We want to sell clinics a complete left above-knee leg: a computer-controlled knee, foot, shoe, and a trial socket that lets the fitter see the skin during the first fitting. Our users are active people up to 136 kg who walk down stairs and slopes and don't want to think about the knee. Plan on 3,000 a year. Only the socket is shaped for one person. I'd like the making cost under about €4,500 a leg, bought parts included.

The knee has to resist bending with at least 130 N m anywhere from straight to a right angle, and bend at least 110 degrees for sitting and kneeling. If the power dies, it must still support the wearer and still straighten. One charge should last 40 hours and about 20,000 strides. Outdoor use is normal, from -10 to 40 °C, with rain. The leg has to pass ISO 10328 for the 136 kg wearer. Keep it under 4.2 kg with the shoe. Knee and shin should stay within 95 mm wide and 135 mm front to back so trousers fit over them.

For this size the knee axis sits 400 mm above the floor with the shoe on, to match the other leg. The shoe is a 46 and the foot size 28. It must work with what clinics already have: socket anchors threaded M36 x 1.5, 34 mm tubes, and the standard alignment pyramid with its 25 mm dome radius and four M8 set screws. Fitters need 6 degrees of tilt each way at both the socket and the foot.

**Design reasoning**

**What the leg has to carry**

The wearer weighs 136 × 9.81 = 1,334 N. The knee must absorb 130 N m while it bends, but nobody asks it to lift the wearer. At only 2 rad/s, 130 N m is 260 W. A motor that supplied this would need a large battery and gearbox, so the knee is a controlled brake and the hip moves the leg.

**Decisions**

1. **One knee axis, behind the load line.** A four-bar knee adds pivots that all carry the load. A single axis 14 mm behind the tube's axis is simpler, and standing weight holds it straight with 1,334 N × 0.014 m = 19 N m.

2. **A linear oil damper on a 20 mm crank.** A rotary vane damper is shorter, but its vane has corners to seal at high pressure. A piston needs only round seals. With the leg straight, the damper's line passes 13.8 mm from the knee axis, so 130 N m needs 9.4 kN. On a 26 mm bore (531 mm²) that is 17.7 MPa. A 15 mm crank at the same angle would need about 23 MPa. The relief valve opens at 21 MPa, or 11.1 kN.

3. **Barrel, valve block and reservoir in one piece of 7075.** This needs no pipes or bolted oil joints between them. The barrel's flat sides are 3 mm thick at the bore, where 21 MPa gives a hoop stress of 21 × 13 / 3 = 91 MPa. The 10 mm rod displaces 2.6 cm³ over its 33.6 mm of travel and moves the 18 mm separator by 10.4 mm. The separator has 25 mm in all; the rest takes the oil's swelling with heat and shrinking with cold.

4. **Two rotary valves that rest in the safe state.** One throttles bending, the other straightening. Opposed ports balance the oil's side load on each 5 mm plug, so a small motor can turn it. The return spring asks for up to about 25 N mm; the gear motor is rated at 35 N mm and peaks at 70. Without current the springs are meant to leave bending metered and straightening open. The estimated yield is 80 degrees a second under 50 N m, to be tested. Standing and sitting use the rest positions, so they take no motor current. Any other setting does, mainly the swing and a locked stand. If a valve's sleeve slipped, the oil would escape and the knee give way, so a retainer under both sleeves can hold them without their press fits. At 21 MPa each sleeve pushes with 1.3 kN, 7.6 mm from the nearer screw, which bends the retainer to 1,300 × 7.6 / 13.2 = 750 MPa where the plugs pass through it. 7075 yields at about 500 MPa, so the retainer is stainless 420, hardened to yield at about 1,300. Its two M2.5 screws are of class 12.9 and hold 3.3 kN each, which leaves room for the retainer's prying.

5. **A forged aluminium frame.** A carbon frame would be lighter, but it needs lay-up and bonded inserts, which works against the cost aim. Milling from solid would start with a 54 × 62 × 233 mm block of about 2.2 kg, most of it chips. A forged 7075 trough suits 3,000 a year. Its cheeks are thick at the bearings, ribbed along the rear edge that the damper stretches, and slotted where they carry little.

6. **Plain bearings at the joints.** The knee's 12 mm hardened shaft runs in two PTFE-lined bushes 9 mm long. At 11.1 kN they see 11,100 / (2 × 12 × 9) = 51 MPa. A lined bush adds only 1 mm round the shaft; a needle bearing needs more. The damper's 8 mm pin sees 11,100 / (2 × 50) = 111 MPa in double shear.

7. **Soft stop forward, firm stop behind.** A rubber pad, 33 mm ahead of the knee axis, ends straightening; the metal meets 2 degrees later. A screwed-in block ends bending at 122 degrees and can be exchanged.

8. **Electronics in front, damper behind.** The board lies along the front of the frame and the cell stands above it under the knee cap. That uses the depth the damper leaves free. The 3.3 Ah cell faces an estimated 2.4 Ah in 40 hours: 1.2 for the board (30 mA × 40 h), 0.8 for 20,000 swings and 0.4 for locked standing.

9. **Load sensing in the tube clamp.** Strain gauges sit front and rear on its hollow neck, between the tube's end and the seats of the frame screws, where no screw preload passes.

10. **A very short titanium tube.** The foot's dome is centred 90 mm above the floor and the clamp's mouth 130 mm, so tube and lower receiver are one piece. It enters the clamp by 40 mm. Both receiver rings are Ti-6Al-4V: their estimated stress at proof load is 460 MPa, too near the yield of 7075.

11. **A bought foot.** A carbon spring foot already tested for 136 kg saves laminating tools and a test programme of its own.

12. **A clear PETG socket.** It is vacuum formed over the limb's plaster model, with a nominal 4 mm wall. A laminated socket is stronger but hides the skin. The clear one is therefore for the clinic only, and the leg's instructions must say so. The clinic must replace it with a laminated one, made to the fitted shape, before the wearer takes the leg home. Glass-fibre tape ties the socket to its aluminium anchor, and a sprung valve lets air out as the limb goes in.

**How the pieces are made**

- Frame: forged as a trough, then milled; the chamfers under the bushes' flanges come last.
- Knee head, tube clamp and cylinder: sawn from extrusions of their own section, so that much of the outline needs no milling.
- Shafts, pins, valve plugs and sleeves: stainless 420, turned, hardened and ground.
- Receivers, pyramid, rod, piston, guide and gland: turned, with flats, lobes or cross holes milled where needed.
- Retainer, motor mount, rod eye and bending stop: milled from plate or bar; the retainer is then hardened and ground flat.
- Covers, board case, lid and cell cradle: injection moulded with drafted walls. PC-ABS serves the outer shells and cap; PBT-GF30 the pieces on the warm damper and round the electronics.
- Bumper, gasket and lead combs: die-cut sheet.
- Bought: foot (all but its rubber heel pad), shoe, valve motors, check and relief valves, seals, bushes, cell, connectors and screws.

**Leads that follow a rocking damper**

No lead runs outside. Those from the valve motors, charging socket and oil thermistor cross from damper to frame in slack loops. The charging and thermistor leads pass the web through a grommet. All nine leads enter the board case through slit foam combs, so once the outer covers are off, only the lid has to come off to unplug one.

**Assembly and service**

1. Fit sleeves, valve drive, floor plate, spring, piston and guide to the cylinder, then the reservoir. Hold the separator with a draw screw, fill under vacuum, shut the plugs and remove the screw.
2. Glue the gauges to the clamp and bolt on the frame. Fit bushes, bumper and bending stop.
3. Fit the head and its shaft, then the damper and its pins.
4. Solder the angle board's lead on, coat board and joints with resin, and screw the board to the frame. Fit the cell, main board and other leads, close the lid, then fit shells and cap.
5. Build the foot with its shell, set the tube adapter on its pyramid, and pull on sock and shoe. Then clamp the tube into the knee and zero the gauges.
6. Join anchor, socket and wrap, and fit the air valve; screw in the receiver, pinch it at the knee's heading, set the socket on the knee, and align.

**Check against the brief**

- Braking, 130 N m from 0 to 90 degrees: met by pressure and lever, with 154 N m at the worst point, straight. It falls to about 43 N m at 122 degrees.
- Stairs and slopes without a thought for the knee: not shown. The control program isn't in the model. It has to be tried on stairs and slopes, and how far a long descent heats the oil worked out, before release.
- Bending, 110 degrees: met, 122. A socket aligned more than 5 degrees back needs a thicker stop and loses some of this.
- Alignment, 6 degrees: met, 7 at each pyramid. At full tilt the fitter needs a longer set screw.
- Knee height, 400 mm: met.
- Width and depth, 95 and 135 mm: met, 83 mm and about 121 mm.
- Threads, pyramid and tube: met, M36 x 1.5, 25 mm dome radius with four M8, and 34 mm. Shoe and foot size: met, 46 and 28.
- Mass under 4.2 kg: estimated at 3.6 kg, to be weighed.
- 40 hours and 20,000 strides: to be tested.
- Power loss: the springs are meant to give support and free straightening. Whether their 17 to 25 N mm overcome the stem ring and the unpowered gear motor in the cold isn't shown; that friction must be measured and the springs sized to it. The yield rate is to be tested.
- ISO 10328 for the whole leg: to be tested. The foot has its own rating.
- Cold, heat and rain: to be tested. The main board has a gasketed case, but its slit foam combs aren't watertight: the lead entries need a seal, or the board and its plugs a coating, and neither is drawn yet. The charging socket is sealed; the small angle board sits outside the case. Water there could falsify the knee angle and cause a fall, so its lead is soldered on instead of plugged in, and board and joints are sealed with a thin coat of resin; the frame and the turning magnet are too close for potting.
- Visible skin: met above the wrap, which covers roughly the lowest 105 mm of the socket. Is it acceptable that the limb's end stays hidden?
- €4,500: not costed; parts and assembly still have to be priced at 3,000 a year. The forged frame, extruded blanks, moulded covers and bought foot serve it.
- Known weak spots: clamping the tube shifts the gauges' zero, so they must be zeroed again each time it is clamped.
- Safety after a missed zeroing: missed. It could free the knee under load, so before release the controller must be made to keep the bending valve at rest when the unloaded reading is off. How it recognises an unloaded leg has to be worked out; the model doesn't have this safeguard.

design.py (build123d, millimetres) builds the pieces and their assembly, and ends with product, the parts list, where each made piece names the folder of its shop programs. Its other words: bodies: what moves as one, the first standing still; joins: how the copies of a body hold; joints: a tree, each at 0 in the pose drawn; after: joints that move first; holds_by: the pair that keeps a setting, or hand, or load; lifts_off: kept on by its weight, or free to be pulled out; stops: copies that meet at the end of a range; loops: pins that close a linkage; springs: their two ends; cables: drawn only; order: each copy with the way it comes from, and how far; show: about six seconds of the product at work; in_place: wound, tied or threaded where it sits; carries: the load of its use; yearly: how many are made in a year; spec: the ratings, loads, sizes and flows of such a product; turn: leaves its place by turning; drives: what moves each axis; tools: tool points with their payload; balances: it walks, flies, swims or balances. Part 1 of 4:

FILE: design.py
"""Left above-knee prosthesis: clear test socket, microprocessor knee with a linear hydraulic damper, spring foot and sneaker.

The toes point to -x, the lateral side is -y, and the tube stands on the z axis.
"""
import math
from functools import cache
from typing import NamedTuple

from build123d import *


def polar(radius, degrees):
    return radius * math.cos(math.radians(degrees)), radius * math.sin(math.radians(degrees))


# ---- Skeleton
KNEE_Z = 400
KNEE_X = 14  # the knee's axis lies behind the load line
FLEXION = 122  # 130 without the bending stop
CRANK, CRANK_ANGLE = 20, 42
PIVOT_DROP = 185  # knee axis to the damper's lower pivot
PYRAMID_X = -3
ANKLE_Z = 90  # centre of the foot's dome
ALIGNMENT = 7
WEARER_KG = 136
PIN_X, PIN_Z = KNEE_X + polar(CRANK, CRANK_ANGLE)[0], polar(CRANK, CRANK_ANGLE)[1]
DAMPER_LENGTH = math.hypot(PIN_X - KNEE_X, PIVOT_DROP + PIN_Z)
DAMPER_LEAN = math.degrees(math.atan2(PIN_X - KNEE_X, PIVOT_DROP + PIN_Z))
STROKE = 34

# ---- Modular pyramid and receiver (the usual prosthetic pattern, four M8), from the centre of the dome
DOME_R, DOME_D, DOME_BASE = 25, 38, 15
PYRAMID_NECK, PYRAMID_FOOT, PYRAMID_TOP, PYRAMID_TAPER, PYRAMID_D = 13, 23, 35.5, 8, 20
PYRAMID_ROOT, PYRAMID_BLEND = 3.25, 2  # radii under its faces and under its corners
SPIGOT_D, SPIGOT_FLOOR, SPIGOT_PLAY, DOME_GAP = 32, 8, 0.04, 0.2  # the knee's pyramid stands on the floor of its seat
PYRAMID_SCREW, PYRAMID_SCREW_SEAT = (5.25, 7.5), -4.5  # four M6 of class 12.9 at 14 N m keep that face shut to 240 N m
RECEIVER_D, RECEIVER_BORE, RECEIVER_SEAT, RECEIVER_TOP = 44, 28, 16.5, 38.5
GRIP_Z, GRIP_SCREW, BACK_OFF = 30.5, 14, 4.5
ANCHOR_THREAD, ANCHOR_SPIGOT, ANCHOR_RELIEF = (36, 1.5), 9, 2.5  # the socket anchors' standard thread, M36 x 1.5
SCALLOP_R, TUBE_WEB = 8.5, 6  # the rings keep thick webs between their lobes
TUBE_D, TUBE_BORE, TUBE_ROOT, TUBE_BUTT, TUBE_END = 34, 30, 3, 46, 170  # 34 mm prosthetic tube, 40 mm into its clamp

# ---- Knee head and frame, from the tube's axis at the height of the knee
HEAD_HALF, SLOT_HALF, HEAD_FRONT, HEAD_BOTTOM, LUG_R = 20, 7.6, -26, -11, 10.5  # with the rod's eye, the two ears make one barrel round the damper's pin
EAR_BACK, EAR_TOP = PIN_X + LUG_R, PIN_Z + LUG_R
HEAD_LEAD = 0.6  # it leads the head in between the bushes' flanges
STOP_REACH = LUG_R - polar(CRANK, CRANK_ANGLE - FLEXION)[0]  # knee axis to the face that meets the bending stop
SHAFT_D, PIN_D = 12, 8
KNEE_BUSH, PIVOT_BUSH, BUSH_WALL = (9, 20), (7, 18), 1  # length and flange of wrapped bushes to ISO 3547
BUSH_BEND, BUSH_CHAMFER = 1, 1.2  # the radius under a flange, and the housing's chamfer that clears it
BUSH_PRESS, SEAT_PRESS, PIN_PLAY, ROD_PLAY = 0.03, 0.025, 0.01, 0.03
LOCK_Y, HALL_AT, HALL_MAGNET = 13.5, (-9, -2), (8, 5)
FRAME_INNER, FRAME_HALF, FRAME_BOSS, FRAME_NARROW, FRAME_FOOT = HEAD_HALF + BUSH_WALL + 0.05, 25, 31, 17.05, 22  # half widths
SHAFT_END, MAGNET_SEAT = FRAME_BOSS - 0.8, 0.5  # the angle magnet stands proud of the steel, which would short its field
FRAME_FRONT, FRAME_BACK, WEB_T, FRAME_TOP, FRAME_BOTTOM, BASE_T = -27, 25.5, 4, 17.5, -215, 11
FRAME_WAIST, RIB_HALF = 12, 27  # the damper's thrust pulls on each cheek's rear edge, which a rib thickens
BOSS_EDGE = [(-11, -20, 9), (30, -38)]  # x, z, radius
RIB_EDGE = [(-11, -24, 12), (2, -48, 20), (2, -72, 20), (16, -128, 20), (30, -160)]
CHEEK_SLOTS = [(-13, -88, -62), (-13, -150, -96)]  # x, from, to
BAR_TOP, BAR_BOTTOM, BAR_BACK = -12.5, -30, -5.5  # the cross bar carries bumper and stop, and meets the head 2 degrees past straight
BUMPER_X, BUMPER_W, BUMPER_L, BUMPER_H, BUMPER_ROUND = -19, 11, 38, 5, 5.3  # the shut-in rubber presses on the wall in front of it at every step
STOP_SCREW_Y, STOP_SCREW_Z = 9, -24.5  # a key reaches them from behind, beside the rod
BASE_SCREW, CLAMP_ROOF = 6.8, 5  # four M8 on a square, driven through the tube's seat
CLAMP_D, CLAMP_BOTTOM, CLAMP_FLOOR = 42, -270, TUBE_END - KNEE_Z
LUG_HALF, LUG_BACK, LUG_BOTTOM, LUG_TOP, LUG_SEAT = 12, 26, -255, -236, 11.5  # short, thick lugs, with their screws close to the tube
CLAMP_SCREW_X, CLAMP_SCREW_Z, SLIT_W, SLIT_END = 21, (-250.5, -241.5), 3, -236.5  # the tube runs on past the slit into an unbroken ring
GAUGE_X, GAUGE_Z, GAUGE_T = 20, -226, 1  # on the clamp's neck, between the tube's end and the screws' heads

# ---- Damper, from its lower pivot along the rod
RELIEF_BAR = 210  # 150 N m at the knee, from straight to 90 degrees
BORE_D, ROD_D, BARREL_HALF, BARREL_ROUND = 26, 10, 16, 12
BARREL_BOTTOM, BORE_FLOOR, BARREL_TOP, GUIDE_THREAD = -14, 47, 140, 29
BORE_TOP, RESERVOIR_BOTTOM, MOUTH = 119, 6.5, 0.4  # beyond these the bores are wider, so that their rings pass the cross holes uncut
GUIDE_D, GUIDE_END, GUIDE_SEAT, GUIDE_TOP, GUIDE_HEAD = BORE_D + 2 * MOUTH, 124, 130.5, 145, 21
GUIDE_HOLE, GUIDE_BUSH_L, ROD_SEAL, WIPER, PISTON_SEAL = ROD_D + 0.2, 10, (15, 4), (16, 4.5), (20, 3)  # the seals' housings: diameter, width
GLAND_THREAD, GLAND_SCREWED, GLAND_L, GLAND_HEAD = 18, 5.2, 10.5, (22, 2.5)
EYE_R, EYE_OFFSET, EYE_NECK, EYE_SHANK, EYE_W = 9.2, 0.8, 6.5, 19.5, 15  # its rim is set back and down, which clears the rear alignment screw
EYE_THREAD, EYE_STUD, EYE_DOG = 9, 12, (7.7, 3.5)  # the stud's dog point bottoms in the eye: 270 MPa at the relief valve's setting
ROD_LENGTH, ROD_STUD, ROD_COLLAR, PISTON_H = 62, 11, (15, 2.5), 17  # the collar bears on the piston with 100 MPa
PISTON_TOP = DAMPER_LENGTH - EYE_SHANK - ROD_LENGTH
RESERVOIR_D, RESERVOIR_TOP, RESERVOIR_THREAD, RESERVOIR_CAP_H = 18, 42, 20, 5
SEPARATOR_Z, SEPARATOR_H, SEPARATOR_CROWN, SEPARATOR_TAIL = 26, 8, 11.5, 14.5  # filled at 20 C, it has room for the rod and for oil of -15 to 105 C
VALVE_PLATE_D, VALVE_PLATE_TOP, MAKE_UP_X, RELIEF_X, RELIEF_D, RELIEF_H, RELIEF_NOSE = 22, 50, 3.8, -4.7, 5.5, 14, 1
BLOCK_FRONT, BLOCK_BOTTOM, BLOCK_TOP, NECK_FRONT, WAIST_FRONT = -31, 32, 132, -12, -28
PLUG_X, PLUG_Y, PLUG_D, PLUG_TOP, PLUG_PLAY = -20, 6, 5, 55, 0.015
SLEEVE_D, SLEEVE_WAIST, SLEEVE_FLANGE, SLEEVE_FLANGE_T, SLEEVE_GLAND = 9, 7, 14, 1, 1.9
PORT_RESERVOIR, PORT_LOWER, PORT_UPPER = 38, 51, 121.5
CHECK_D, CHECK_Z, CHECK_H, PASSAGE_X, PASSAGE_Y = 8, 59, 6, -22, 6.5
METER_D, METER_W, METER_DEPTH = 2.5, 0.5, 0.9
VALVE_OPEN, VALVE_SHUT = {"bending": 105, "straightening": 0}, {"bending": 15, "straightening": 90}  # degrees from rest
RETAINER_T, MOUNT_H, MOUNT_FLOOR, MOUNT_CHANNEL, MOUNT_SCREW = 3.5, 13.8, 3.3, 11.4, (PLUG_X, 13.6)
MOUNT_Z = BLOCK_BOTTOM - RETAINER_T - MOUNT_H
PLUG_WASHER, HUB_D, HUB_H, HUB_ARM = 0.5, 8, 3.2, 7  # the upper hub's set screw stands out as a stop arm
RETURN_WIRE, RETURN_R, RETURN_PITCH, RETURN_COILS, RETURN_LEG, RETURN_PRELOAD = 0.6, 4.7, 0.7, 9, 7, 215  # 17 N mm at rest, 25 at 105 degrees
MOTOR_HOLES, MOTOR_SHAFT = 9, 3  # 12 mm gearhead: two M1.6 and a flatted shaft
PIVOT_D, PIVOT_ROOT, PIVOT_SEAT, PIVOT_GROOVE, KEEPER_D = 10, 0.6, 14, 13, 3
RING_GROOVE, RING_DEPTH = 2.65, 1.65  # for O-rings of 2 mm cord

# ---- Covers on the damper
REAR_ROWS = [(77, -10, 10, -4, 27, 3.5, 8), (85, -17.5, 17.5, -4, 32, 4, 8), (106, -17.5, 17.5, -4, 26.5, 4, 8), (124, -13, 13, -4, 21, 4, 8), (135, -7, 7, -4, 18, 4, 8)]
REAR_EDGE = [(8, 70), (8, 106), (10, 113), (10, 140)]  # ahead of it the barrel is bare
REAR_SCREW = (-15.5, 83)
FLAP_HINGE, FLAP_SLOPE, FLAP_L, FLAP_HALF, FLAP_DOT = (19.8, 121), 16, 34, 10.5, 16
FLAP_KNUCKLE, FLAP_TONGUE, FLAP_PIN, FLAP_OPEN = 1.8, 6, (1.5, 20), 103
CATCH, CHARGE_SOCKET, CHARGE_DROP = (3, 2), (8, 4), 25
TYPE_PLATE, TYPE_FIELD, TYPE_BOSS, TYPE_PLATE_T = (-8, 9, 119, 139), (-4.5, 7, 123, 136), (0, 117), 2

# ---- Electronics
BOARD_W, BOARD_L, BOARD_T, BOARD_Z, BOARD_GAP = 40, 84, 1.6, -111, 2
BOARD_HOLES = [(x, y) for x in (-15, 15) for y in (-31, 31)]
PLUG_ROW = 38.5  # behind each plug 6 mm are free to draw it out
BOARD_PLUGS = {  # ways, place across, end of the board, diameter of the lead
    "cell": (3, 5, 1, 1.8), "angle": (5, 14.7, 1, 2), "charge": (2, -16, 1, 1.4), "shaker": (2, -3.2, 1, 1.6), "bending": (6, 5, -1, 2.2),
    "straightening": (6, -5, -1, 2.2), "toe load": (4, 14.5, -1, 1.4), "heel load": (4, -14.5, -1, 1.4), "oil": (3, -9.6, 1, 1.2)}
CASE_W, CASE_L, CASE_WALL, CASE_FLOOR, CASE_RIM, GASKET_T, GASKET_GAP, LID_T = 43.8, 102, 1.6, 1, 4.3, 1, 0.7, 1.2
EXIT_W, EXIT_Z, COMB_T, COMB_SLIT = 37, 2.5, 2, 0.4  # one exit for each row of leads, shut by a foam comb
BUZZER_AT, SOUND_HOLE, SOUND_VENT = (-13, 17), 4, (8, 0.2)
LEAD_HOLE, GROMMET = (16, -52), (3, 6, 8.5, 1)  # bore, hole, flange, its thickness
ANGLE_BOARD = [(-26, -11, 2), (7, -11, 2), (7, 11, 2), (-7, 11, 2), (-7, 26, 2), (-26, 26, 2)]  # back and down from the knee's axis
ANGLE_HOLES, ANGLE_PADS, ANGLE_T, ANGLE_GAP, SPACER_SUNK = [(-21, -6), (-21, 10)], (-16.5, 24), 1.0, 3, 1  # the lead is soldered to the pads
CELL_X, CELL_Z, CELL_D, CELL_L, CRADLE_SCREW = -38.2, -56, 18.4, 68, (15, -43)
CRADLE_WALL, CRADLE_TOP, CRADLE_LIP, CRADLE_EAR, SADDLES = 1.5, 25, -4, (19, 3.5, 2), (8, 16, 23)  # an ear's reach, half height and thickness
SHAKER_AT = (-18, -52)
THERMISTOR, THERMISTOR_AT = (4, 2, 8), (-20, 71)  # on the cylinder's medial flank, over an oil passage

# ---- Spring foot, from the floor under the tube
LEAF_T, LAP_T, LEAF_W, HEEL_W, LEAF_TOP, LEAF_BACK, LEAF_SLOPE = 10, 8, 48, 44, 86, 26, 26
HEEL_LAP, HEEL_BOLT, HEEL_BOLT_Y, WASHER_T = 42, 10, 11, 1.6
# Straights and arcs (radius, angle), each with the thickness at its end: the forefoot leaf's underside from the ankle, the heel leaf's top from the lap
LEAF_RUNS = [(50, LEAF_T), ((80, LEAF_SLOPE), 9), (33, LAP_T), (HEEL_LAP, LAP_T), ((90, -LEAF_SLOPE), 5), (28, 4)]
HEEL_RUNS = [(HEEL_LAP, LAP_T), ((90, -37), 6.5), (74, 4)]
TOE_SLIT, TOE_SLIT_W, TOE_HOLE = 58, 4, 8
ADAPTER_L, ADAPTER_BOLT, ADAPTER_CONE, ADAPTER_HOLLOW = 48, 16.5, (26, 1), (9.5, 16.5, 15)  # the cone's foot: radius, height; the hollow's half sizes and roof
PAD_W, PAD_SPAN = 20, (-52, -25)

# ---- Socket, from the middle of the connector's underside. Rows: height, side, side, front, back
SOCKET_TWIST = 32  # its long width against x
SOCKET_LEAN = 6
SOCKET_WALL = 4
SOCKET_END = 15
SOCKET_ROWS = [(SOCKET_END, -20, 20, -19, 21), (20, -37, 37, -33, 43), (27, -47, 47, -44, 54), (38, -56, 56, -56, 63), (53, -62, 62, -65, 68),
               (80, -67, 67, -73, 72), (112, -71, 71, -77, 76), (160, -75, 75, -80, 82), (216, -77, 77, -76, 89), (275, -80, 80, -71, 98),
               (336, -84, 84, -66, 119), (362, -85, 85, -64, 128), (440, -88, 88, -57, 141)]
BRIM_FRONT, BRIM_BACK, BRIM_MEET = [(-85, 434), (-63, 429), (-54, 427)], [(110, 360), (116, 347), (125, 322)], 25  # where, and at which y, both sides meet
BRIM = {-1: [*BRIM_FRONT, (-19, 422), (16, 417), (45, 410), (69, 401), (90, 386), *BRIM_BACK],  # lateral and medial trim lines, seen along y
        1: [*BRIM_FRONT, (-28, 418), (0, 409), (49, 399), (79, 391), (96, 381), *BRIM_BACK]}
WRAP_ROWS = [(1.5, -26, 26, -25, 30), (8, -34, 34, -30, 42), (15, -42, 42, -36, 50), (26, -51, 51, -47, 59), (38, -59, 59, -58, 66), (53, -65, 65, -68, 71),
             (80, -70, 70, -76, 75), (112, -73, 73, -79, 78), (132, -75, 75, -81, 81)]
WRAP_TOP, WRAP_SLANT, WRAP_HEM, TAPE_STEP = 119, 4, (4.5, 12), 0.5  # its hem rises over the anchor's lug: height, slant
TAPE_TURNS = [(108, 5, 26), (74, -9, 12), (48, 12, 11), (24, -6, 8)]  # height, slant and width of the thinner laps
VALVE_AT, VALVE_TURN, VALVE_DIP = (-25.5, -54.5, 47.5), 247, 27
VALVE_D, VALVE_TOP = 28, 7
VALVE_HOLE, VALVE_FLOOR, VALVE_LIFT, VALVE_THREAD = 22, -3, 2.5, 16
STEM_D, STEM_GUIDE, GUARD_BORE, GUARD_TOP = 4, (5, 10), 16, 13  # the cap guides the poppet's stem, and its rim keeps clothes off it
CONNECTOR = [(23, 0), (23, 8), (21, 8), (21, 11), (25, 11), (25, 14), (18, 14), (18, SOCKET_END)]  # radius, height; its groove takes the tape
PINCH_TURN, PINCH_R, PINCH_LUG, PINCH_SLIT = 220, 24, (27.5, 6), 1.5  # the lug that pinches the thread: its heading, its screw, its reach and half width

# ---- Knee covers, from the tube's axis at the height of the knee. Rows: height, side, side, front, back, fullness (back, front), widest line
COVER_WALL, SEAM, DRAFT, SHELL_BOTTOM = 2.5, 0.3, math.tan(math.radians(1)), -270
SHELL_ROWS = [(-271, -25, 25, -25, 25, (2, 2), 0), (-250, -27, 27, -30, 27, (2.3, 2.2), 0), (-215, -30, 30, -34, 31, (2.7, 2.5), 0),
              (-195, -32, 32, -38, 36, (3, 2.5), 0), (-173, -34, 34, -42, 44, (3.4, 2.5), 0), (-148, -36, 36, -46, 55, (3.7, 2.5), 0),
              (-126, -37, 37, -49, 63, (3.9, 2.6), 0), (-100, -38, 38, -51, 65, (3.9, 2.8), 0), (-45, -38, 38, -51, 65, (3.5, 3.2), 0),
              (24, -38, 38, -51, 65, (3.5, 3.2), 0)]
CALF_EDGE = [(66, -132), (46, -106), (31, -87), (20, -66), (15.5, -42)]  # the sloping back, seen along y
SHELL_EAR, EAR_CAP = 16, (20.5, 7, 7.5)  # the round boss on each ear: x, z, radius
EAR_REST = (17, 14.5, 2)  # a post behind each ear takes a knock to the frame: x, z, radius
OPENING_HALF, OPENING_END = 20, -112
SHIN_CREASE = [(-36, -40), (-35, -98), (-30, -145), (-27, -195), (-20, -250), (-16, -274)]
CALF_PANEL, CALF_SUNK = [(9, -197, 2), (15, -146, 9)], 0.9  # one half, seen along x
CALF_FACET = [(-225, 30, 23, 41), (-205, 32, 21, 41), (-185, 39, 18, 40), (-165, 46, 18, 37), (-145, 55, 19.5, 33), (-126, 61, 21, 31), (-100, 62, 23, 28), (-60, 62, 29, 24)]  # height, x and y of its rear edge, slant
CLAMP_BULGE_ROWS = [(-264, -11, 11, 4, 23, 3), (-254, -16, 16, 4, 33, 4), (-240, -17, 17, 4, 36, 4), (-215, -16, 16, 4, 35, 4), (-200, -11, 11, 4, 32, 3)]
CLAMP_WINDOW = 10.5  # its width at the parting plane, in the medial half
SHUT_OFF, SEAM_Y = math.tan(math.radians(3)), 36  # the rims lean, where cavity and core shut on each other, about this distance from the parting plane
CAP_WALL, CAP_BACK = 2.2, 14
CAP_FOOT = (-62, -54, 41.2)  # height, front, half width at the back
CAP_FULLEST, CAP_TOP, CAP_ROUND = (-3, -58.5, 41.5), 26, (27, 20)  # from where it is fullest the crown rounds in, at the front and at the sides
CAP_HEM, CAP_TIP = [(-64, -60), (1, -39)], -56  # its lower edge rises toward the back from a flat for the gate
CAP_SIDE = [(4.5, -9), (12, 6), (10.5, 30)]  # its rear edge, seen along y
CAP_PANEL, CAP_RELIEF, CAP_BEVEL = [(-39, -50), (-27, -11), (-10, 14), (7.5, 7), (0.5, -7.5), (-3, -34)], 0.7, 0.04
CAP_SEAM_Y = 21
CAP_OPENING, CAP_LAND = (-36, 25, 22), 24.6  # front, half width, corner radius; the height of the flat land round it
CAP_SCREW = (15, -35)  # y, z; driven from behind, through the frame's web
CAP_RIBS, CAP_RIB_T, CAP_SHELF = [(11, -29, BAR_TOP), (24, -28, -8)], 1, 14  # y, from, to: they take a kneeling wearer to the frame; a shelf roofs the cell
SHELL_PEGS = [(-14, -52), (-4, -178)]  # x, z, where the cheeks carry little
SHELL_SCREWS = [(-41.5, -65), (50, -131), (-28, -203)]  # x, z, driven from the medial side

# ---- Sneaker and foot shell, from the floor under the tube. Rows: x, side, side, bottom, top, fullness (above, below), widest line
TOE_OUT = 7
SOLE_PLAN = [(83, 4), (73, -22), (49, -40), (20, -45), (-15, -41), (-50, -40), (-85, -44.5), (-125, -48), (-165, -46), (-205, -35), (-231, -16),
             (-239, 9), (-228, 35), (-195, 51), (-150, 57), (-110, 52), (-55, 43), (-15, 44), (20, 48), (52, 45), (76, 29)]
SOLE_RIBS = [(-1, 3), (6, 0.5), (13, 0), (20, 1), (27, 3), (34, 1.5), (41, 3), (48, 2), (55, 3), (62, 3.5)]  # height, how far the wall is drawn in
SOLE_TREAD = [(-245, 17), (-205, 7), (-170, 1.5), (-135, 0), (-85, 10), (-50, 14), (-20, 8), (10, 0), (55, 0), (85, 7)]
SOLE_EDGE = [(-245, 31), (-192, 20), (-149, 12), (-116, 15), (-80, 32), (-52, 44), (-20, 46), (40, 45), (85, 50)]
INSOLE = [(-245, 24), (-190, 14), (-150, 9), (-115, 10), (-20, 30), (85, 30)]
UPPER_WALL = 3
UPPER_ROWS = [(-235, -37, 49, -10, 61, (2.4, 3), 25), (-155, -43.5, 53, -20, 68, (2.3, 3), 17), (-125, -45.5, 51, -20, 80, (2.2, 3), 17),
              (-88, -42, 44, -10, 103, (2.2, 3), 28), (-52, -37, 39, 0, 128, (2.4, 3), 40), (-15, -38, 40, 0, 160, (3, 3), 45), (73, -41, 41, -20, 190, (3.5, 3), 50)]
HEEL_CURVE, HEEL_TAB = (45, 135, 14), (6, 110, 131)  # from, to, lean; the tab's half width, from, to
COLLAR = [(-36, 150), (-40, 122), (-29, 104), (-7, 94), (15, 95), (32, 109), (44, 126), (56, 133), (90, 130)]
EYELETS, EYELET_Y, EYELET_D, LACE_D = [-134 + 20 * k for k in range(5)], 22, 5, 4
THROAT_HALF, TONGUE_HALF, TONGUE_TOP, TONGUE_SUNK = 12, 17, -35, 1.4
KNOT, BOW_LOOPS, AGLET = (-58, 0, 128), [(60, 25), (165, 10)], (2.6, 13)  # each loop's heading and roll; a tip's diameter and length
LACE_ENDS = [[(-55, 3, 138), (-45, -5, 141)], [(-60, -14, 124), (-63, -27, 111)]]  # arcs from the knot
FLEX_GROOVES, FLEX_GROOVE_W = [(-215, 16), (-175, 10), (-131, 8), (-86, 15)], 4  # x, top
EYESTAY, OVERLAY_T = (-150, -44, -31, 33), 0.8
TOE_CAP = [(-240, 46), (-207, 35), (-186, 27), (-164, 23), (-141, 25), (-110, 24), (-92, 20)]  # its upper edge, seen along y
BINDING = [(-43, 150), (-47, 120), (-34, 99), (-9, 87), (18, 88), (38, 104), (50, 124), (52, 150)]  # the lower edge of the collar's binding
WELT, WELT_W, WELT_PITCH = [(-111, 34), (-83, 51), (-59, 60), (-35, 59)], 1.5, 5  # three ribs over the arch
SOCK_WALL, FOOT_WALL, FOOT_SHELL_TOP = 1, 5, 108
FOOT_CUSHIONS = [[(-240, 0), (-150, 0), (-150, 30), (-175, 30), (-175, 80), (-240, 80)], [(0, 0), (80, 0), (80, 58), (28, 58), (28, 52), (0, 52)]]
FOOT_ROWS = [(-220, -30, 40, 17, 52, (2.4, 4), 30), (-155, -40, 46, 10.5, 62, (2.3, 5), 25), (-120, -42, 45, 10, 77, (2.1, 5), 25),
             (-88, -38, 40, 17, 97, (2.2, 5), 32), (-52, -33, 35, 24, 112, (2.6, 5), 42), (-15, -34, 35, 30.5, 120, (4, 5), 50), (64, -35, 35, 30, 122, (4, 5), 56)]


# ---------------------------------------------------------------- sculpted bodies
UPRIGHT = Plane((0, 0, 0), x_dir=(0, 0, 1), z_dir=(1, 0, 0))  # rows run up z
LOW, HIGH = (Align.CENTER, Align.CENTER, Align.MIN), (Align.CENTER, Align.CENTER, Align.MAX)


def rounded(row, depth, how):
    """Rows that close an end over depth: a "dome", a "heel" that stays tall, or "flat" with an edge of that radius."""
    x, y0, y1, z0, z1, above, below, mid = row
    y, rows = (y0 + y1) / 2, []
    for f in (0.2, 0.3, 0.4, 0.5, 0.6, 0.7, 0.8, 0.87, 0.93, 0.97, 0.99, 1):
        fy, fz, edge = {"dome": (f, f, 0), "heel": (f, f ** 0.6, 0), "flat": (1, 1, abs(depth) * (1 - f))}[how]
        rows.append((x + depth * (math.sqrt(0.96) - math.sqrt(1 - f * f)), y + (y0 - y) * fy + edge, y + (y1 - y) * fy - edge,
                     mid + (z0 - mid) * fz + edge, mid + (z1 - mid) * fz - edge, above, below, mid))
    return rows


def even(rows, count):
    """Rows at even steps, on curves that pass through the given ones and never overshoot them."""
    steps = [math.hypot(b[0] - a[0], max(abs(v - u) for u, v in zip(a[1:5], b[1:5]))) for a, b in zip(rows, rows[1:])]
    rates = [[(v - u) / h for u, v in zip(a, b)] for a, b, h in zip(rows, rows[1:], steps)]
    slopes = [rates[0], *([2 * p * q / (p + q) if p * q > 0 else 0 for p, q in zip(a, b)] for a, b in zip(rates, rates[1:])), rates[-1]]
    for i in range(count):
        s, k = i * sum(steps) / (count - 1), 0
        while k < len(steps) - 1 and s > steps[k]:
            s, k = s - steps[k], k + 1
        t, h = s / steps[k], steps[k]
        yield [(1 + 2 * t) * (1 - t) ** 2 * a + t * (1 - t) ** 2 * h * p + t * t * (3 - 2 * t) * b + t * t * (t - 1) * h * q
               for a, b, p, q in zip(rows[k], rows[k + 1], slopes[k], slopes[k + 1])]


def ring(row, count=28):
    """Points round one section, from its underside. A fullness of 2 is an ellipse, 6 nearly square."""
    x, y0, y1, z0, z1, above, below, mid = row
    points = []
    for k in range(count):
        c, s = math.sin(k * math.tau / count), -math.cos(k * math.tau / count)
        high, n = (z1 - mid, above) if s > 0 else (mid - z0, below)
        r = (abs(c) ** n + abs(s) ** n) ** (-1 / n)
        points.append(Vector(x, (y0 + y1) / 2 + (y1 - y0) / 2 * r * c, mid + high * r * s))
    return points


def body(rows, wall=0.0, start=None, end=None, at=Plane.XY, count=24, warp=Vector):
    """A smooth solid through rows, drawn in by wall. An end is open (None), shut square ("shut") or rounded (depth, how)."""
    fullness = lambda r: (2, 2) if len(r) < 6 else r[5] if isinstance(r[5], tuple) else (r[5], r[5])
    rows = [(*r[:5], *fullness(r), r[6] if len(r) > 6 else (r[3] + r[4]) / 2) for r in rows]
    if isinstance(start, tuple):
        rows = rounded(rows[0], *start) + rows[1:]
    if isinstance(end, tuple):
        rows = rows[:-1] + rounded(rows[-1], -end[0], end[1])[::-1]
    rings = [ring(r) for r in even(rows, count)]
    spans = [sum((r[k] - r[(k + 1) % len(r)]).length for r in rings) / count for k in range(len(rings[0]))]
    knots = [sum(spans[:k]) for k in range(len(spans) + 1)]
    sections = []
    for i, points in enumerate(rings):
        moved = []
        for k, p in enumerate(points):
            out = (points[(k + 1) % len(points)] - points[k - 1]).cross(rings[min(i + 1, count - 1)][k] - rings[max(i - 1, 0)][k]).normalized()
            step = out * -wall
            if wall and i in (0, count - 1):
                way, shut = (1, start) if i == 0 else (-1, end)
                along, across = way * (wall if shut else -math.copysign(1, wall)), Vector(0, out.Y, out.Z)
                step = Vector(along, 0, 0) - across * ((wall + along * out.X) / across.length ** 2)
            moved.append(at.from_local_coords(warp(p + step)))
        sections.append(Wire([Edge.make_spline(moved, periodic=True, parameters=knots)]))
    return Solid.make_loft(sections)


def outline(*runs):
    """A closed sketch through corners (x, y), rounded corners (x, y, radius) and lists of points, which are splines."""
    with BuildSketch(mode=Mode.PRIVATE) as sketch:
        with BuildLine():
            for run, following in zip(runs, runs[1:] + runs[:1]):
                if isinstance(run, list):
                    Spline(*run)
                a, b = run[-1] if isinstance(run, list) else run[:2], following[0] if isinstance(following, list) else following[:2]
                if a != b:
                    Line(a, b)
        make_face()
        for x, y, radius in (r for r in runs if isinstance(r, tuple) and len(r) == 3):
            fillet(sketch.vertices().sort_by_distance((x, y, 0))[0], radius)
    face = sketch.sketch.face()
    return face if face.normal_at().Z > 0 else -face


def panel(x0, x1, y0, y1, radius=0):
    return outline(*[(x, y, radius) if radius else (x, y) for x, y in ((x0, y0), (x1, y0), (x1, y1), (x0, y1))])


def disc(x, y, radius):
    return Face(Wire.make_circle(radius, Plane((x, y, 0))))


def along_y(sketch, y0, y1):
    """A sketch in (x, z), extruded from y0 to y1."""
    return Solid.extrude(Plane.XZ.offset(-y0) * sketch, (0, y1 - y0, 0))


def along_x(sketch, x0, x1):
    """A sketch in (y, z), extruded from x0 to x1."""
    return Solid.extrude(Plane.YZ.offset(x0) * sketch, (x1 - x0, 0, 0))


def along_z(sketch, z0, z1):
    return Solid.extrude(Plane.XY.offset(z0) * sketch, (0, 0, z1 - z0))


def tapered(plane, sketch, reach, draft=DRAFT):
    """sketch(shift) on a plane, drawn in by the draft as it rises by reach."""
    return Solid.make_loft([(plane.offset(h) * sketch(abs(h) * draft)).outer_wire() for h in (0, reach)], ruled=True)


def shrunk(x0, x1, y0, y1, radius=0):
    """A panel for tapered."""
    return lambda shift: panel(x0 + shift, x1 - shift, y0 + shift, y1 - shift, radius and radius - shift)


def above(curve, y0=-150, y1=150):
    """All that lies over a side-view spline."""
    behind = curve[-1][0] + 50
    return along_y(outline(curve, (behind, curve[-1][1]), (behind, 500), (curve[0][0], 500)), y0, y1)


def aimed(at, way, x_dir=None):
    """A place whose z axis points along way."""
    return Plane(origin=at, x_dir=x_dir, z_dir=way).location


# ---------------------------------------------------------------- machined features
X, Y, Z = Vector(1, 0, 0), Vector(0, 1, 0), Vector(0, 0, 1)
SIDES = (-1, 1)
COARSE = {1.6: 0.35, 2: 0.4, 2.5: 0.45, 3: 0.5, 4: 0.7, 5: 0.8, 6: 1, 8: 1.25, 10: 1.5}
POINT = math.tan(math.radians(20)) / 2  # a 140 degree drill's point, in diameters


class Bore(NamedTuple):
    """A hole from its mouth. kind: "drill", "flat" (flat floor), "ream", "bore" (flat floor, to a fit) or "tap"."""
    at: tuple
    way: Vector
    d: float
    depth: float
    kind: str = "drill"
    through: bool = False
    lead: float = 0  # chamfer or countersink at the mouth
    fine: float = 0  # pitch, if not coarse
    cone: float = 90  # the lead's whole angle; 60 lets a seal in
    square: bool = False  # a tapped hole with a flat floor

    @property
    def pitch(self):
        return self.fine or COARSE[self.d]

    @property
    def pilot(self):
        """Diameter and full depth of the drill that goes first."""
        if self.kind == "tap":
            return round(self.d - self.pitch, 2), self.depth + (0 if self.through else 2 * self.pitch)
        return (round(self.d - 0.2, 1), self.depth + (0 if self.through else 1)) if self.kind == "ream" else (self.d, self.depth)


def turned(profile):
    """A solid of revolution about z from (radius, z) corners."""
    return Solid.revolve(Plane.XZ * outline(*profile), 360, Axis.Z)


def drill(bores):
    for b in bores:
        r, (pilot, deep) = b.d / 2, b.pilot
        tip = 0 if b.through or b.square or b.kind in ("flat", "bore") or b.d > 14 else pilot * POINT
        corners = [(0, 0), (r + b.lead, 0), (r, b.lead / math.tan(math.radians(b.cone / 2))), (r, b.depth), (pilot / 2, b.depth), (pilot / 2, deep), (0, deep + tip)]
        add(aimed(b.at, b.way) * turned(list(dict.fromkeys(corners))), mode=Mode.SUBTRACT)


def groove(inner_d, outer_d, z, width):
    add(turned([(inner_d / 2, z), (outer_d / 2, z), (outer_d / 2, z + width), (inner_d / 2, z + width)]), mode=Mode.SUBTRACT)


def stepped(z, *steps):
    """A round body from z upward, in steps (diameter, top, chamfer below, chamfer above)."""
    corners = [(0, z)]
    for d, top, below, over in steps:
        corners += [(d / 2 - below, z), (d / 2, z + below), (d / 2, top - over), (d / 2 - over, top)]
        z = top
    add(turned(list(dict.fromkeys(corners + [(0, z)]))))


def hex_socket(across, top, depth):
    with BuildSketch(Plane.XY.offset(top), mode=Mode.PRIVATE) as key:
        RegularPolygon(across / 2, 6, major_radius=False)
    extrude(key.sketch, -depth, mode=Mode.SUBTRACT)


def tapped(bores):
    return [{"male": False, "d": b.d, "pitch": b.pitch, "from": b.at, "to": Vector(b.at) + b.way * b.depth} for b in bores if b.kind == "tap"]


def male(d, pitch, z0, z1):
    return {"male": True, "d": d, "pitch": pitch, "from": [0, 0, z0], "to": [0, 0, z1]}


# ---------------------------------------------------------------- socket
SOCKET_PLANE = Plane((0, 0, 0), x_dir=(0, 0, 1), z_dir=(*polar(1, SOCKET_TWIST), 0))
VALVE_PLACE = Pos(VALVE_AT) * Rot(0, 0, VALVE_TURN) * Rot(0, 90 + VALVE_DIP, 0)


@cache
def limb(wall):
    return body(SOCKET_ROWS, wall, start="shut", at=SOCKET_PLANE, count=40)


def make_socket():
    """The fitter rounds and polishes the brim at the fitting"""
    with BuildPart() as socket:
        add(limb(0))
        add(limb(SOCKET_WALL), mode=Mode.SUBTRACT)
        for side in SIDES:
            add(above(BRIM[side], BRIM_MEET, side * 150), mode=Mode.SUBTRACT)
        with Locations(VALVE_PLACE):
            Cylinder(VALVE_HOLE / 2, 24, mode=Mode.SUBTRACT)
    return socket.part


def make_wrap():
    """Casting tape, wound wet over the socket's end and into the connector's groove."""
    anchor = Rot(0, 0, PINCH_TURN) * connector_blank()
    with BuildPart() as laps:
        for height, slant, width in TAPE_TURNS:
            with Locations(Pos(0, 0, height) * Rot(0, 0, SOCKET_TWIST) * Rot(0, slant, 0)):
                Box(190, 190, width)
        add(body(WRAP_ROWS, TAPE_STEP, at=SOCKET_PLANE), mode=Mode.SUBTRACT)
    with BuildPart() as wrap:
        add(body(WRAP_ROWS, at=SOCKET_PLANE))
        add(laps.part, mode=Mode.SUBTRACT)
        with Locations(Pos(0, 0, WRAP_TOP) * Rot(0, 0, SOCKET_TWIST) * Rot(0, -WRAP_SLANT, 0)):
            Box(220, 220, 60, align=LOW, mode=Mode.SUBTRACT)
        with Locations(Pos(0, 0, WRAP_HEM[0]) * Rot(0, 0, PINCH_TURN) * Rot(0, -WRAP_HEM[1], 0)):
            Box(120, 120, 30, align=HIGH, mode=Mode.SUBTRACT)
        add(limb(0), mode=Mode.SUBTRACT)
        add(anchor, mode=Mode.SUBTRACT)
        with Locations(VALVE_PLACE):
            Cylinder(VALVE_D / 2 + 0.2, 24, mode=Mode.SUBTRACT)
    return wrap.part


PINCH_Z, PINCH_SEAT, PINCH_END = CONNECTOR[1][1] / 2, PINCH_LUG[1], 4
CONNECTOR_BORES = [Bore((0, 0, 0), Z, ANCHOR_THREAD[0], ANCHOR_SPIGOT + 0.5, "tap", fine=ANCHOR_THREAD[1]),
                   Bore((PINCH_R, PINCH_SEAT + 10, PINCH_Z), -Y, 7.4, 10, "flat"), Bore((PINCH_R, PINCH_SEAT, PINCH_Z), -Y, 4.3, PINCH_SEAT - 0.5, "flat"),
                   Bore((PINCH_R, -PINCH_SLIT / 2, PINCH_Z), -Y, 4, PINCH_SEAT + 3.5, "tap", True)]


def connector_ring():
    with BuildSketch(mode=Mode.PRIVATE) as lugged:
        Circle(CONNECTOR[0][0])
        add(panel(0, PINCH_LUG[0], -PINCH_LUG[1] - 2, PINCH_LUG[1] + 0.5, 1))
        fillet(lugged.vertices().filter_by(lambda v: 0 < v.X < CONNECTOR[0][0]), 3.2)
    return along_z(lugged.sketch.face(), 0, CONNECTOR[1][1])


def connector_turned():
    return turned([(0, 0), (PINCH_LUG[0] + 2, 0), (PINCH_LUG[0] + 2, CONNECTOR[1][1]), *CONNECTOR[2:], (0, SOCKET_END)])


def connector_blank():
    return turned([(0, 0), *CONNECTOR, (0, SOCKET_END)]) + connector_ring()


def make_connector():
    """A socket anchor: the receiver screws in, is turned to the knee's heading, and is pinched there."""
    blank = connector_blank()
    with BuildPart() as connector:
        add(blank)
        drill(CONNECTOR_BORES)
        add(along_z(panel(PINCH_END, 40, -PINCH_SLIT / 2, PINCH_SLIT / 2), 0, SOCKET_END), mode=Mode.SUBTRACT)
    return connector.part


SEAT_BORES = [Bore((0, 0, VALVE_TOP), -Z, VALVE_THREAD, VALVE_TOP - VALVE_FLOOR - 2, "tap", fine=1), Bore((0, 0, VALVE_FLOOR), -Z, 6, 2, through=True)]
POPPET_Z, POPPET_T = VALVE_FLOOR + 0.85, 1.5
VALVE_CAP_END = POPPET_Z + POPPET_T + VALVE_LIFT
POPPET_L, POPPET_GROOVE = 15, (12.5, 1.3)
VENTS = [Bore((*polar(5.9, 90 * k), STEM_GUIDE[1]), -Z, 1.5, STEM_GUIDE[1] - VALVE_CAP_END, through=True) for k in range(4)]


def make_valve_seat():
    with BuildPart() as seat:
        stepped(VALVE_FLOOR - 2, (VALVE_HOLE - 0.15, 0.5, 0.5, 0), (VALVE_D, VALVE_TOP, 0, 1.5))
        drill(SEAT_BORES)
    return seat.part


def make_valve_cap():
    with BuildPart() as cap:
        stepped(VALVE_CAP_END, (VALVE_THREAD, VALVE_TOP, 0.6, 0), (23, GUARD_TOP, 0, 2))
        groove(VALVE_THREAD - 1.5, VALVE_THREAD, VALVE_TOP - 1.6, 1.6)
        drill([Bore((0, 0, VALVE_CAP_END), Z, 9, STEM_GUIDE[0] - VALVE_CAP_END, "flat"), Bore((0, 0, GUARD_TOP), -Z, GUARD_BORE, GUARD_TOP - STEM_GUIDE[1], "flat"), *VENTS])
        Hole(STEM_D / 2)
    return cap.part


def make_poppet():
    with BuildPart() as poppet:
        stepped(0, (10.5, POPPET_T, 0, 0.3), (STEM_D - 0.1, POPPET_L, 0, 0.4))
        groove(STEM_D - 1, STEM_D, *POPPET_GROOVE)  # a fingernail lifts it here, to let air in
    return poppet.part


# ---------------------------------------------------------------- knee covers
def drafted(sketch, side):
    """A side view, sketch(y), which is drawn in more and more from the shells' parting plane outward."""
    return Solid.make_loft([(Plane.XZ.offset(-side * y) * sketch(y)).outer_wire() for y in (0, 45)], ruled=True)


def post(x, z, side, *steps):
    """A round boss or core pin along y, from (radius, distance from the parting plane) corners."""
    return aimed((x, 0, z), side * Y) * turned([(0, steps[0][1]), *steps, (0, steps[-1][1])])


def cove(room, edge, radius):
    """The strip that rounds one edge of a room. It sinks a little into both walls."""
    walls, sections = [face for face in room.faces() if any(edge.is_same(e) for e in face.edges())], []
    for k in range(7):
        a, b = (wall.normal_at(edge @ (k / 6)) for wall in walls)
        point, out = edge @ (k / 6) + (edge % (k / 6)) * (k - 3) / 6, (a + b) / (1 + a.dot(b))
        centre, corner = point - out * (radius - 0.1), point + out * 0.7
        ends = [centre + way * radius for way in (a, out.normalized(), b)]
        sections.append(Wire([Edge.make_three_point_arc(*ends), Edge.make_line(ends[2], corner), Edge.make_line(corner, ends[0])]))
    return Solid.make_loft(sections)


def calf_edge(shift):
    return [(x - shift * (0.8 + 0.05 * k), z - shift * (0.6 - 0.15 * k)) for k, (x, z) in enumerate(CALF_EDGE)]


def shell_side(y):
    edge, bottom, shift = calf_edge((y - OPENING_HALF) * SHUT_OFF), SHELL_BOTTOM + y * SHUT_OFF, (y - SEAM_Y) * SHUT_OFF
    back, low, top = KNEE_X + SHELL_EAR - 0.6 - shift, shift - SHELL_EAR, FRAME_TOP + 3 - shift
    front = [(x + SEAM + shift, min(z, top)) for x, z in CAP_SIDE[::-1]]
    hem = [(x + SEAM + shift, z - SEAM - 0.75 * shift) for x, z in CAP_HEM[::-1]]
    return outline(edge, (edge[-1][0], low), (back, low, 12), (back, top, 12), (front[1][0], top), *front[1:], *hem, (hem[-1][0], bottom), (edge[0][0], bottom))


def calf_wall(y):
    """The sloping back, and all that lies behind it."""
    edge, top = calf_edge(COVER_WALL + (y - OPENING_HALF) * SHUT_OFF), y * SHUT_OFF - SHELL_EAR - 6
    return outline(edge, (edge[-1][0], top), (90, top), (90, edge[0][1]))


def calf_facet(side, wall=0.0):
    """What is planed off between the flank and the calf's flat back."""
    sections = []
    for z, x, y, slant in CALF_FACET:
        along, out = Vector(polar(1, 180 - slant)), Vector(polar(1, 90 - slant))
        corners = [Vector(x, y) + along * a + out * (b - wall) for a, b in ((-14, 0), (60, 0), (60, 20), (-14, 20))]
        sections.append(Wire.make_polygon([(c.X, side * c.Y, z) for c in corners]))
    return Solid.make_loft(sections)


def calf_panel():
    """The slide of the mould that sinks the panel."""
    return along_x(outline(*CALF_PANEL, *[(-y, z, r) for y, z, r in CALF_PANEL[::-1]]), 20, 110)


def clamp_window(y):
    """The heads of the clamp screws lie in it, where a key reaches them."""
    low, high = CLAMP_SCREW_Z
    return SlotCenterPoint((CLAMP_SCREW_X, (low + high) / 2), (CLAMP_SCREW_X, high), CLAMP_WINDOW - 2 * y * DRAFT).face()


@cache
def shell_outside(side):
    """The lateral (-1) or medial (1) half as a solid, which is what the mould's cavity forms."""
    with BuildPart(mode=Mode.PRIVATE) as relief:
        add(along_y(outline(SHIN_CREASE, [(x + 1.2, z) for x, z in SHIN_CREASE[::-1]]), -60, 60))
        add(body(SHELL_ROWS, 0.7, at=UPRIGHT), mode=Mode.SUBTRACT)
    with BuildPart(mode=Mode.PRIVATE) as sunk:
        add(calf_panel())
        add(body(SHELL_ROWS, CALF_SUNK, at=UPRIGHT), mode=Mode.SUBTRACT)
    with BuildPart(mode=Mode.PRIVATE) as ear_cap:
        add(post(*EAR_CAP[:2], side, (EAR_CAP[2] + 1, 36), (EAR_CAP[2] - 1, 40)))
        add(body(SHELL_ROWS, -0.6, at=UPRIGHT), mode=Mode.INTERSECT)
    with BuildPart(mode=Mode.PRIVATE) as half:
        add(body(SHELL_ROWS, at=UPRIGHT))
        add([relief.part, sunk.part, calf_facet(side)], mode=Mode.SUBTRACT)
        add(ear_cap.part)
        add(body(CLAMP_BULGE_ROWS, at=UPRIGHT, count=12))
        add(drafted(shell_side, side), mode=Mode.INTERSECT)
        if side > 0:
            add([post(x, z, side, (1.65, -1), (1.65, 3), (3, 3), (3 + 42 * DRAFT, 45)) for x, z in SHELL_SCREWS], mode=Mode.SUBTRACT)
    return half.part


@cache
def shell_inside(side):
    """The room in a half, which the mould's core forms. Pegs locate the half on the frame, and three screws draw both together."""
    boss, back, window = 4.6 if side > 0 else 3, drafted(calf_wall, side), drafted(clamp_window, side)
    with BuildPart(mode=Mode.PRIVATE) as room:
        add(body(SHELL_ROWS, COVER_WALL, at=UPRIGHT))
        add(calf_facet(side, COVER_WALL), mode=Mode.SUBTRACT)
        add(body(CLAMP_BULGE_ROWS, COVER_WALL, "shut", "shut", at=UPRIGHT, count=12))
        add(back, mode=Mode.SUBTRACT)
        corner = [e for e in room.edges() if side * (e @ 0.5).Y > 1 and ((e @ 0.5).Z < OPENING_END or side * (e @ 0.5).Y > 25) and back.distance_to(e @ 0.5) < 0.01
                  and (e @ 0.5).Z < -SHELL_EAR - 8]
        for strip in [cove(room.part, e, 0.7 * COVER_WALL) for e in corner]:
            add(strip, mode=Mode.SUBTRACT)
        add(along_x(outline((-side, OPENING_END), (side * OPENING_HALF, OPENING_END + 1, 12), (side * OPENING_HALF, 60), (-side, 60)), 5, 90))
        add([post(x, z, side, (boss, -1), (boss + 46 * DRAFT, 45)) for x, z in SHELL_SCREWS], mode=Mode.SUBTRACT)
        add([post(x, z, side, (2.4, FRAME_HALF - 3.2), (2.85, FRAME_HALF - 2.5), (2.9, FRAME_HALF + 0.05), (3.7, FRAME_HALF + 0.05), (4, 45))
             - post(x, z, side, (1.7, FRAME_HALF - 4), (1.4, 46)) for x, z in SHELL_PEGS], mode=Mode.SUBTRACT)
        add(post(*EAR_REST[:2], side, (EAR_REST[2], FRAME_BOSS + 0.05), (EAR_REST[2] + (45 - FRAME_BOSS) * DRAFT, 45)), mode=Mode.SUBTRACT)
        if side < 0:
            add([post(x, z, side, (1.25, -2), (1.1, 11.5)) for x, z in SHELL_SCREWS])
        else:
            add(window)
    return room.part


def make_shell(side):
    outside, inside = shell_outside(side), shell_inside(side)
    with BuildPart() as shell:
        add(outside)
        add(inside, mode=Mode.SUBTRACT)
    return shell.part


@cache
def cap_body(wall):
    """Every section widens toward the back, which is the core's draft; the crown rounds in on a quarter ellipse."""
    foot, fullest, (ahead, aside), back = Vector(CAP_FOOT) + (-wall, wall, -wall), Vector(CAP_FULLEST) + (0, wall, -wall), CAP_ROUND, CAP_BACK + wall
    rows = []
    for k in range(10):
        eased = foot + (fullest - foot) * math.sin(math.radians(9 * k)) ** 2
        rows.append((foot.X + (fullest.X - foot.X) * k / 10, eased.Y, eased.Z))
    for angle in range(0, 90, 12):
        out, up = polar(1, angle)
        rows.append(tuple(fullest + ((CAP_TOP - fullest.X - wall) * up, (ahead - wall) * (1 - out), (wall - aside) * (1 - out))))
    sections = []
    for z, x, y in rows:
        halves = [Edge.make_bezier(*[(x, 0, z), (x, s * 0.95 * y, z), (x + 0.4 * y, s * (y - 1.1), z), (back, s * y, z)][::s]) for s in (-1, 1)]
        spans = [half.trim(k / 4, (k + 1) / 4) for half in halves for k in range(4)]
        sections.append(Wire([*spans, Edge.make_line((back, y, z), (back, -y, z))]))
    return Solid.make_loft(sections)


def cap_side():
    """All that lies ahead of the cap's rear edge and over its hem."""
    x, z = CAP_HEM[0]
    return along_y(outline((x - 30, z), *CAP_HEM, *CAP_SIDE, (CAP_SIDE[-1][0], 60), (x - 30, 60)), -80, 80)


def cap_opening():
    front, half, radius = CAP_OPENING
    return along_z(outline((front, 1 - half, radius), (30, -half - 2), (30, half + 2), (front, half - 1, radius)), CAP_SHELF + 2, 70)


def cap_panel(y):
    """The sunk panel widens outward, which bevels its edge."""
    (cx, cz), size = [sum(values) / len(CAP_PANEL) for values in zip(*CAP_PANEL)], 1 + (y - CAP_FULLEST[2] + 3) * CAP_BEVEL
    corners = [(cx + (x - cx) * size, cz + (z - cz) * size) for x, z in CAP_PANEL]
    return outline(corners[:3], *corners[3:])


def scoop_pads():
    """They back the scoops for the alignment screws."""
    return [tapered(Plane.YZ.offset(20), shrunk(y0, y1, 19.2, 30), -80, -DRAFT * 0.7) for y0, y1 in ((-45, -23.5), (-5.5, 5.5), (23.5, 45))]

def make_knee_cap():
    outside, inside, floor = cap_body(0), cap_body(CAP_WALL), cap_body(CAP_RELIEF)
    web = Plane.YZ.offset(FRAME_FRONT)
    with BuildPart() as relief:
        for side in SIDES:
            add(Solid.make_loft([(Plane.XZ.offset(-side * y) * cap_panel(y)).outer_wire() for y in (28, 46)], ruled=True))
            add(along_y(panel(-70, -15, -70, 40), side * CAP_SEAM_Y, side * (CAP_SEAM_Y - 1.2)))
        add(floor, mode=Mode.SUBTRACT)
    with BuildPart() as room:
        add(inside)
        add(tapered(web.offset(-1), shrunk(-18, 18, CAP_SHELF - CAP_RIB_T, CAP_SHELF), -35, -DRAFT * 0.6), mode=Mode.SUBTRACT)
        for side in SIDES:
            add([tapered(web, shrunk(side * y - CAP_RIB_T / 2, side * y + CAP_RIB_T / 2, z0, z1), -35, -DRAFT * 0.6) for y, z0, z1 in CAP_RIBS], mode=Mode.SUBTRACT)
            add(aimed((FRAME_FRONT, side * CAP_SCREW[0], CAP_SCREW[1]), -X) * turned([(1.25, 0), (2.9, 0), (3.25, 35), (0, 35), (0, 24), (1, 24)]), mode=Mode.SUBTRACT)
        add(scoop_pads(), mode=Mode.SUBTRACT)
    with BuildPart() as cap:
        add(outside)
        add([relief.part, room.part, cap_opening(), along_y(panel(-70, 0, -70, CAP_TIP), -30, 30), along_z(disc(0, 0, 70), CAP_LAND, 40)], mode=Mode.SUBTRACT)
        add(cap_side(), mode=Mode.INTERSECT)
        for turn, tilt in ((90, ALIGNMENT), (180, 0), (270, ALIGNMENT)):  # scoops for the alignment screws; bending the knee frees the front one
            with Locations(Pos(PYRAMID_X, 0, 0) * Rot(0, 0, turn) * Rot(0, tilt, 0) * GRIPS[0]):
                Cylinder(4.4, 3 * GRIP_SCREW, align=LOW, mode=Mode.SUBTRACT)
    return cap.part


FLAP_PLACE = Pos(FLAP_HINGE[0], 0, FLAP_HINGE[1]) * Rot(0, 90 - FLAP_SLOPE, 0)  # from the hinge: x down the flap, z outward
REAR_FORM = dict(start="shut", end="shut", at=UPRIGHT, count=14)


def flap_outline(gap, longer=0):
    half = [(-FLAP_KNUCKLE - gap, FLAP_TONGUE + gap, 0.5), (3, FLAP_TONGUE + gap, 3), (12, FLAP_HALF + gap, 10), (FLAP_L + gap + longer, FLAP_HALF + gap, 8)]
    return outline(*half, *[(x, -y, r) for x, y, r in half[::-1]])


def flap_recess():
    """The flap's recess, with pockets for the charging socket, its lead and the magnet. Their lower walls flare, so that they draw along x."""
    flare = math.tan(math.radians(FLAP_SLOPE)) + 2 * DRAFT
    between = lambda floor, mouth, z, depth: Solid.make_loft([(Pos(0, 0, z) * floor).outer_wire(), (Pos(0, 0, z + depth) * mouth).outer_wire()], ruled=True)
    with BuildPart(mode=Mode.PRIVATE) as recess:
        add(between(flap_outline(0.3, 4), flap_outline(0.45, 4 + 8 * flare), -FLAP_KNUCKLE, 8))
        for drop, (d, depth) in ((CHARGE_DROP, CHARGE_SOCKET), (CHARGE_DROP, (5, CHARGE_SOCKET[1] + 1.5)), (FLAP_DOT, CATCH)):
            add(between(disc(drop, 0, d / 2 + 0.05), disc(drop + depth * flare / 2, 0, (d + depth * flare) / 2 + 0.05), -FLAP_KNUCKLE - depth, depth))
    return FLAP_PLACE * recess.part


def rear_seat():
    """The barrel's section, with the core's draft."""
    half, front = BARREL_HALF + 0.05, 2 * BLOCK_FRONT
    back, ahead = half - DRAFT * 0.55 * BARREL_ROUND, half + DRAFT * 0.55 * (half - BARREL_ROUND - front)
    return outline((front, -ahead), (half, -back, BARREL_ROUND), (half, back, BARREL_ROUND), (front, ahead))


def rear_notch():
    """For the charging socket's lead."""
    return along_z(outline((10, -3.4), (23, -2.7, 2.5), (23, 2.7, 2.5), (10, 3.4)), 40, REAR_ROWS[0][0] + 4)


def rear_side(inset=0.0):
    """The cover seen along y: its end walls lean together."""
    low, high = REAR_ROWS[0][0] + inset, REAR_ROWS[-1][0] - inset
    return along_y(outline((0, low + 0.1), (40, low + 1.1), (40, high - 1.1), (0, high - 0.1)), -25, 25)


def rear_hollow():
    with BuildPart() as backing:
        add(along_z(panel(-3, 60, -20, 20), -FLAP_KNUCKLE - 1.3, 8))
        for drop, (d, depth) in ((CHARGE_DROP, CHARGE_SOCKET), (FLAP_DOT, CATCH)):
            with Locations((drop, 0, -FLAP_KNUCKLE - depth - 1)):
                Cone(d / 2 + 0.8, d / 2 + 0.8 + depth / 3, depth, align=LOW)
    with BuildPart() as hollow:
        add(body(REAR_ROWS, 2, **REAR_FORM))
        add(rear_side(2), mode=Mode.INTERSECT)
        add(tapered(Plane.YZ, shrunk(-15.6, 15.6, 70, 140), 40, 2 * DRAFT), mode=Mode.INTERSECT)
        add(FLAP_PLACE * backing.part, mode=Mode.SUBTRACT)
    return hollow.part


def make_rear_cover():
    """It rides on the damper's back. The charging socket lies flush in the floor of a recess, which runs on below the flap to take a fingertip."""
    recess, hollow, tip, z = flap_recess(), rear_hollow(), REAR_SCREW[0] - 5, REAR_SCREW[1]
    with BuildPart() as cover:
        add(body(REAR_ROWS, **REAR_FORM))
        add(rear_side(), mode=Mode.INTERSECT)
        add(along_y(outline(*REAR_EDGE, (-5, REAR_EDGE[-1][1]), (-5, REAR_EDGE[0][1])), -20, 20), mode=Mode.SUBTRACT)
        for side in SIDES:  # straps to the screws
            add(along_y(outline((tip, z - 3.8, 2), (REAR_EDGE[0][0] + 2, z - 4.6), (REAR_EDGE[0][0] + 2, z + 4.6), (tip, z + 3.8, 2)), side * 12, side * (BARREL_HALF + 2)))
        add([hollow, recess, rear_notch(), FLAP_PLACE * along_y(disc(0, 0, FLAP_PIN[0] / 2 + 0.05), -20, 20)], mode=Mode.SUBTRACT)
        add(along_z(rear_seat(), 0, BARREL_TOP), mode=Mode.SUBTRACT)
        drill([Bore((REAR_SCREW[0], -25, z), Y, 3.4, 50, "flat")])
    return cover.part


def make_charging_flap():
    """A magnet keeps it shut, and its lower edge is undercut for a fingernail."""
    with BuildSketch() as side:
        Circle(FLAP_KNUCKLE - 0.2)
        Polygon((0, -1.4), (3, -FLAP_KNUCKLE), (FLAP_L - 4, -FLAP_KNUCKLE), (FLAP_L + 1, 0.4), (FLAP_L + 1, 5), (10, 5), (3, FLAP_KNUCKLE), (0, 1.4), align=None)
    with BuildPart() as blank:
        add(along_z(flap_outline(0), -8, 8))
        add(along_y(side.sketch.face(), -20, 20), mode=Mode.INTERSECT)
        add([along_y(disc(0, 0, FLAP_PIN[0] / 2 + 0.1), -20, 20), along_z(disc(FLAP_DOT, 0, CATCH[0] / 2 + 0.1), -8, 8)], mode=Mode.SUBTRACT)
    with BuildPart() as flap:
        add(blank.part)
        add(FLAP_PLACE.inverse() * body(REAR_ROWS, **REAR_FORM), mode=Mode.INTERSECT)
    return flap.part


def make_type_plate():
    """It lies on the barrel's lateral flank, with a sunk field for the label and a round boss below."""
    face = -BARREL_HALF - TYPE_PLATE_T
    with BuildPart() as plate:
        add([along_y(panel(*TYPE_PLATE, 4), face, -12), along_y(disc(*TYPE_BOSS, 4), face, -12)])
        chamfer(plate.faces().sort_by(Axis.Y)[0].edges(), 0.6)
        add([along_y(panel(*TYPE_FIELD, 1), face, face + 0.4), along_y(disc(*TYPE_BOSS, 1.8), face, face + 1)], mode=Mode.SUBTRACT)
        add(along_z(barrel_section(0, BLOCK_FRONT), 0, BARREL_TOP), mode=Mode.SUBTRACT)
    return plate.part


# ---------------------------------------------------------------- sneaker and foot shell (bought)
def heel_curve(p):
    """The heel leans forward toward the collar."""
    low, high, lean = HEEL_CURVE
    return p - X * lean * (max(p.X, 0) / UPPER_ROWS[-1][0]) ** 2 * (p.Z - low) / (high - low)


@cache
def last(wall):
    return body(UPPER_ROWS, wall, (48, "dome"), (48, "heel"), count=36, warp=heel_curve)


@cache
def foot_form(wall):
    return body(FOOT_ROWS, wall, (32, "dome"), (40, "heel"), count=32)


def over_insole():
    return along_y(outline(*INSOLE, (INSOLE[-1][0], 300), (INSOLE[0][0], 300)), -80, 80)


def make_sneaker_sole():
    xs, ys = zip(*SOLE_PLAN)
    middle, half_length = (max(xs) + min(xs)) / 2, (max(xs) - min(xs)) / 2
    with BuildPart() as sole:
        for z, inset in SOLE_RIBS:
            with BuildSketch(Plane.XY.offset(z)):
                with BuildLine():
                    Spline([(middle + (x - middle) * (1 - inset / half_length), y * (1 - inset / max(ys))) for x, y in SOLE_PLAN], periodic=True)
                make_face()
        loft()
        add(along_y(outline(SOLE_TREAD[:4], SOLE_TREAD[3:8], *SOLE_TREAD[8:], SOLE_EDGE[::-1]), -80, 80), mode=Mode.INTERSECT)
        split(bisect_by=Plane.XY)
        add(last(0) & over_insole(), mode=Mode.SUBTRACT)
        for x, top in FLEX_GROOVES:
            add(along_y(panel(x - FLEX_GROOVE_W / 2, x + FLEX_GROOVE_W / 2, -5, top, 1.5), -80, 80), mode=Mode.SUBTRACT)
    return sole.part


@cache
def on_last(x, y):
    """The point of the upper's outside over (x, y), and its normal."""
    return max((hit for face in last(0).faces() for hit in face.find_intersection_points(Axis((x, y, 0), Z))), key=lambda hit: hit[0].Z)


def make_tongue():
    """It is sewn in at the throat's end, lies under both eyestays, and stands up past the collar."""
    with BuildPart() as tongue:
        add(along_z(panel(EYELETS[0] - 10, TONGUE_TOP, -TONGUE_HALF, TONGUE_HALF, 10), 55, 170))
        add(last(TONGUE_SUNK), mode=Mode.INTERSECT)
        add(last(UPPER_WALL), mode=Mode.SUBTRACT)
    return tongue.part
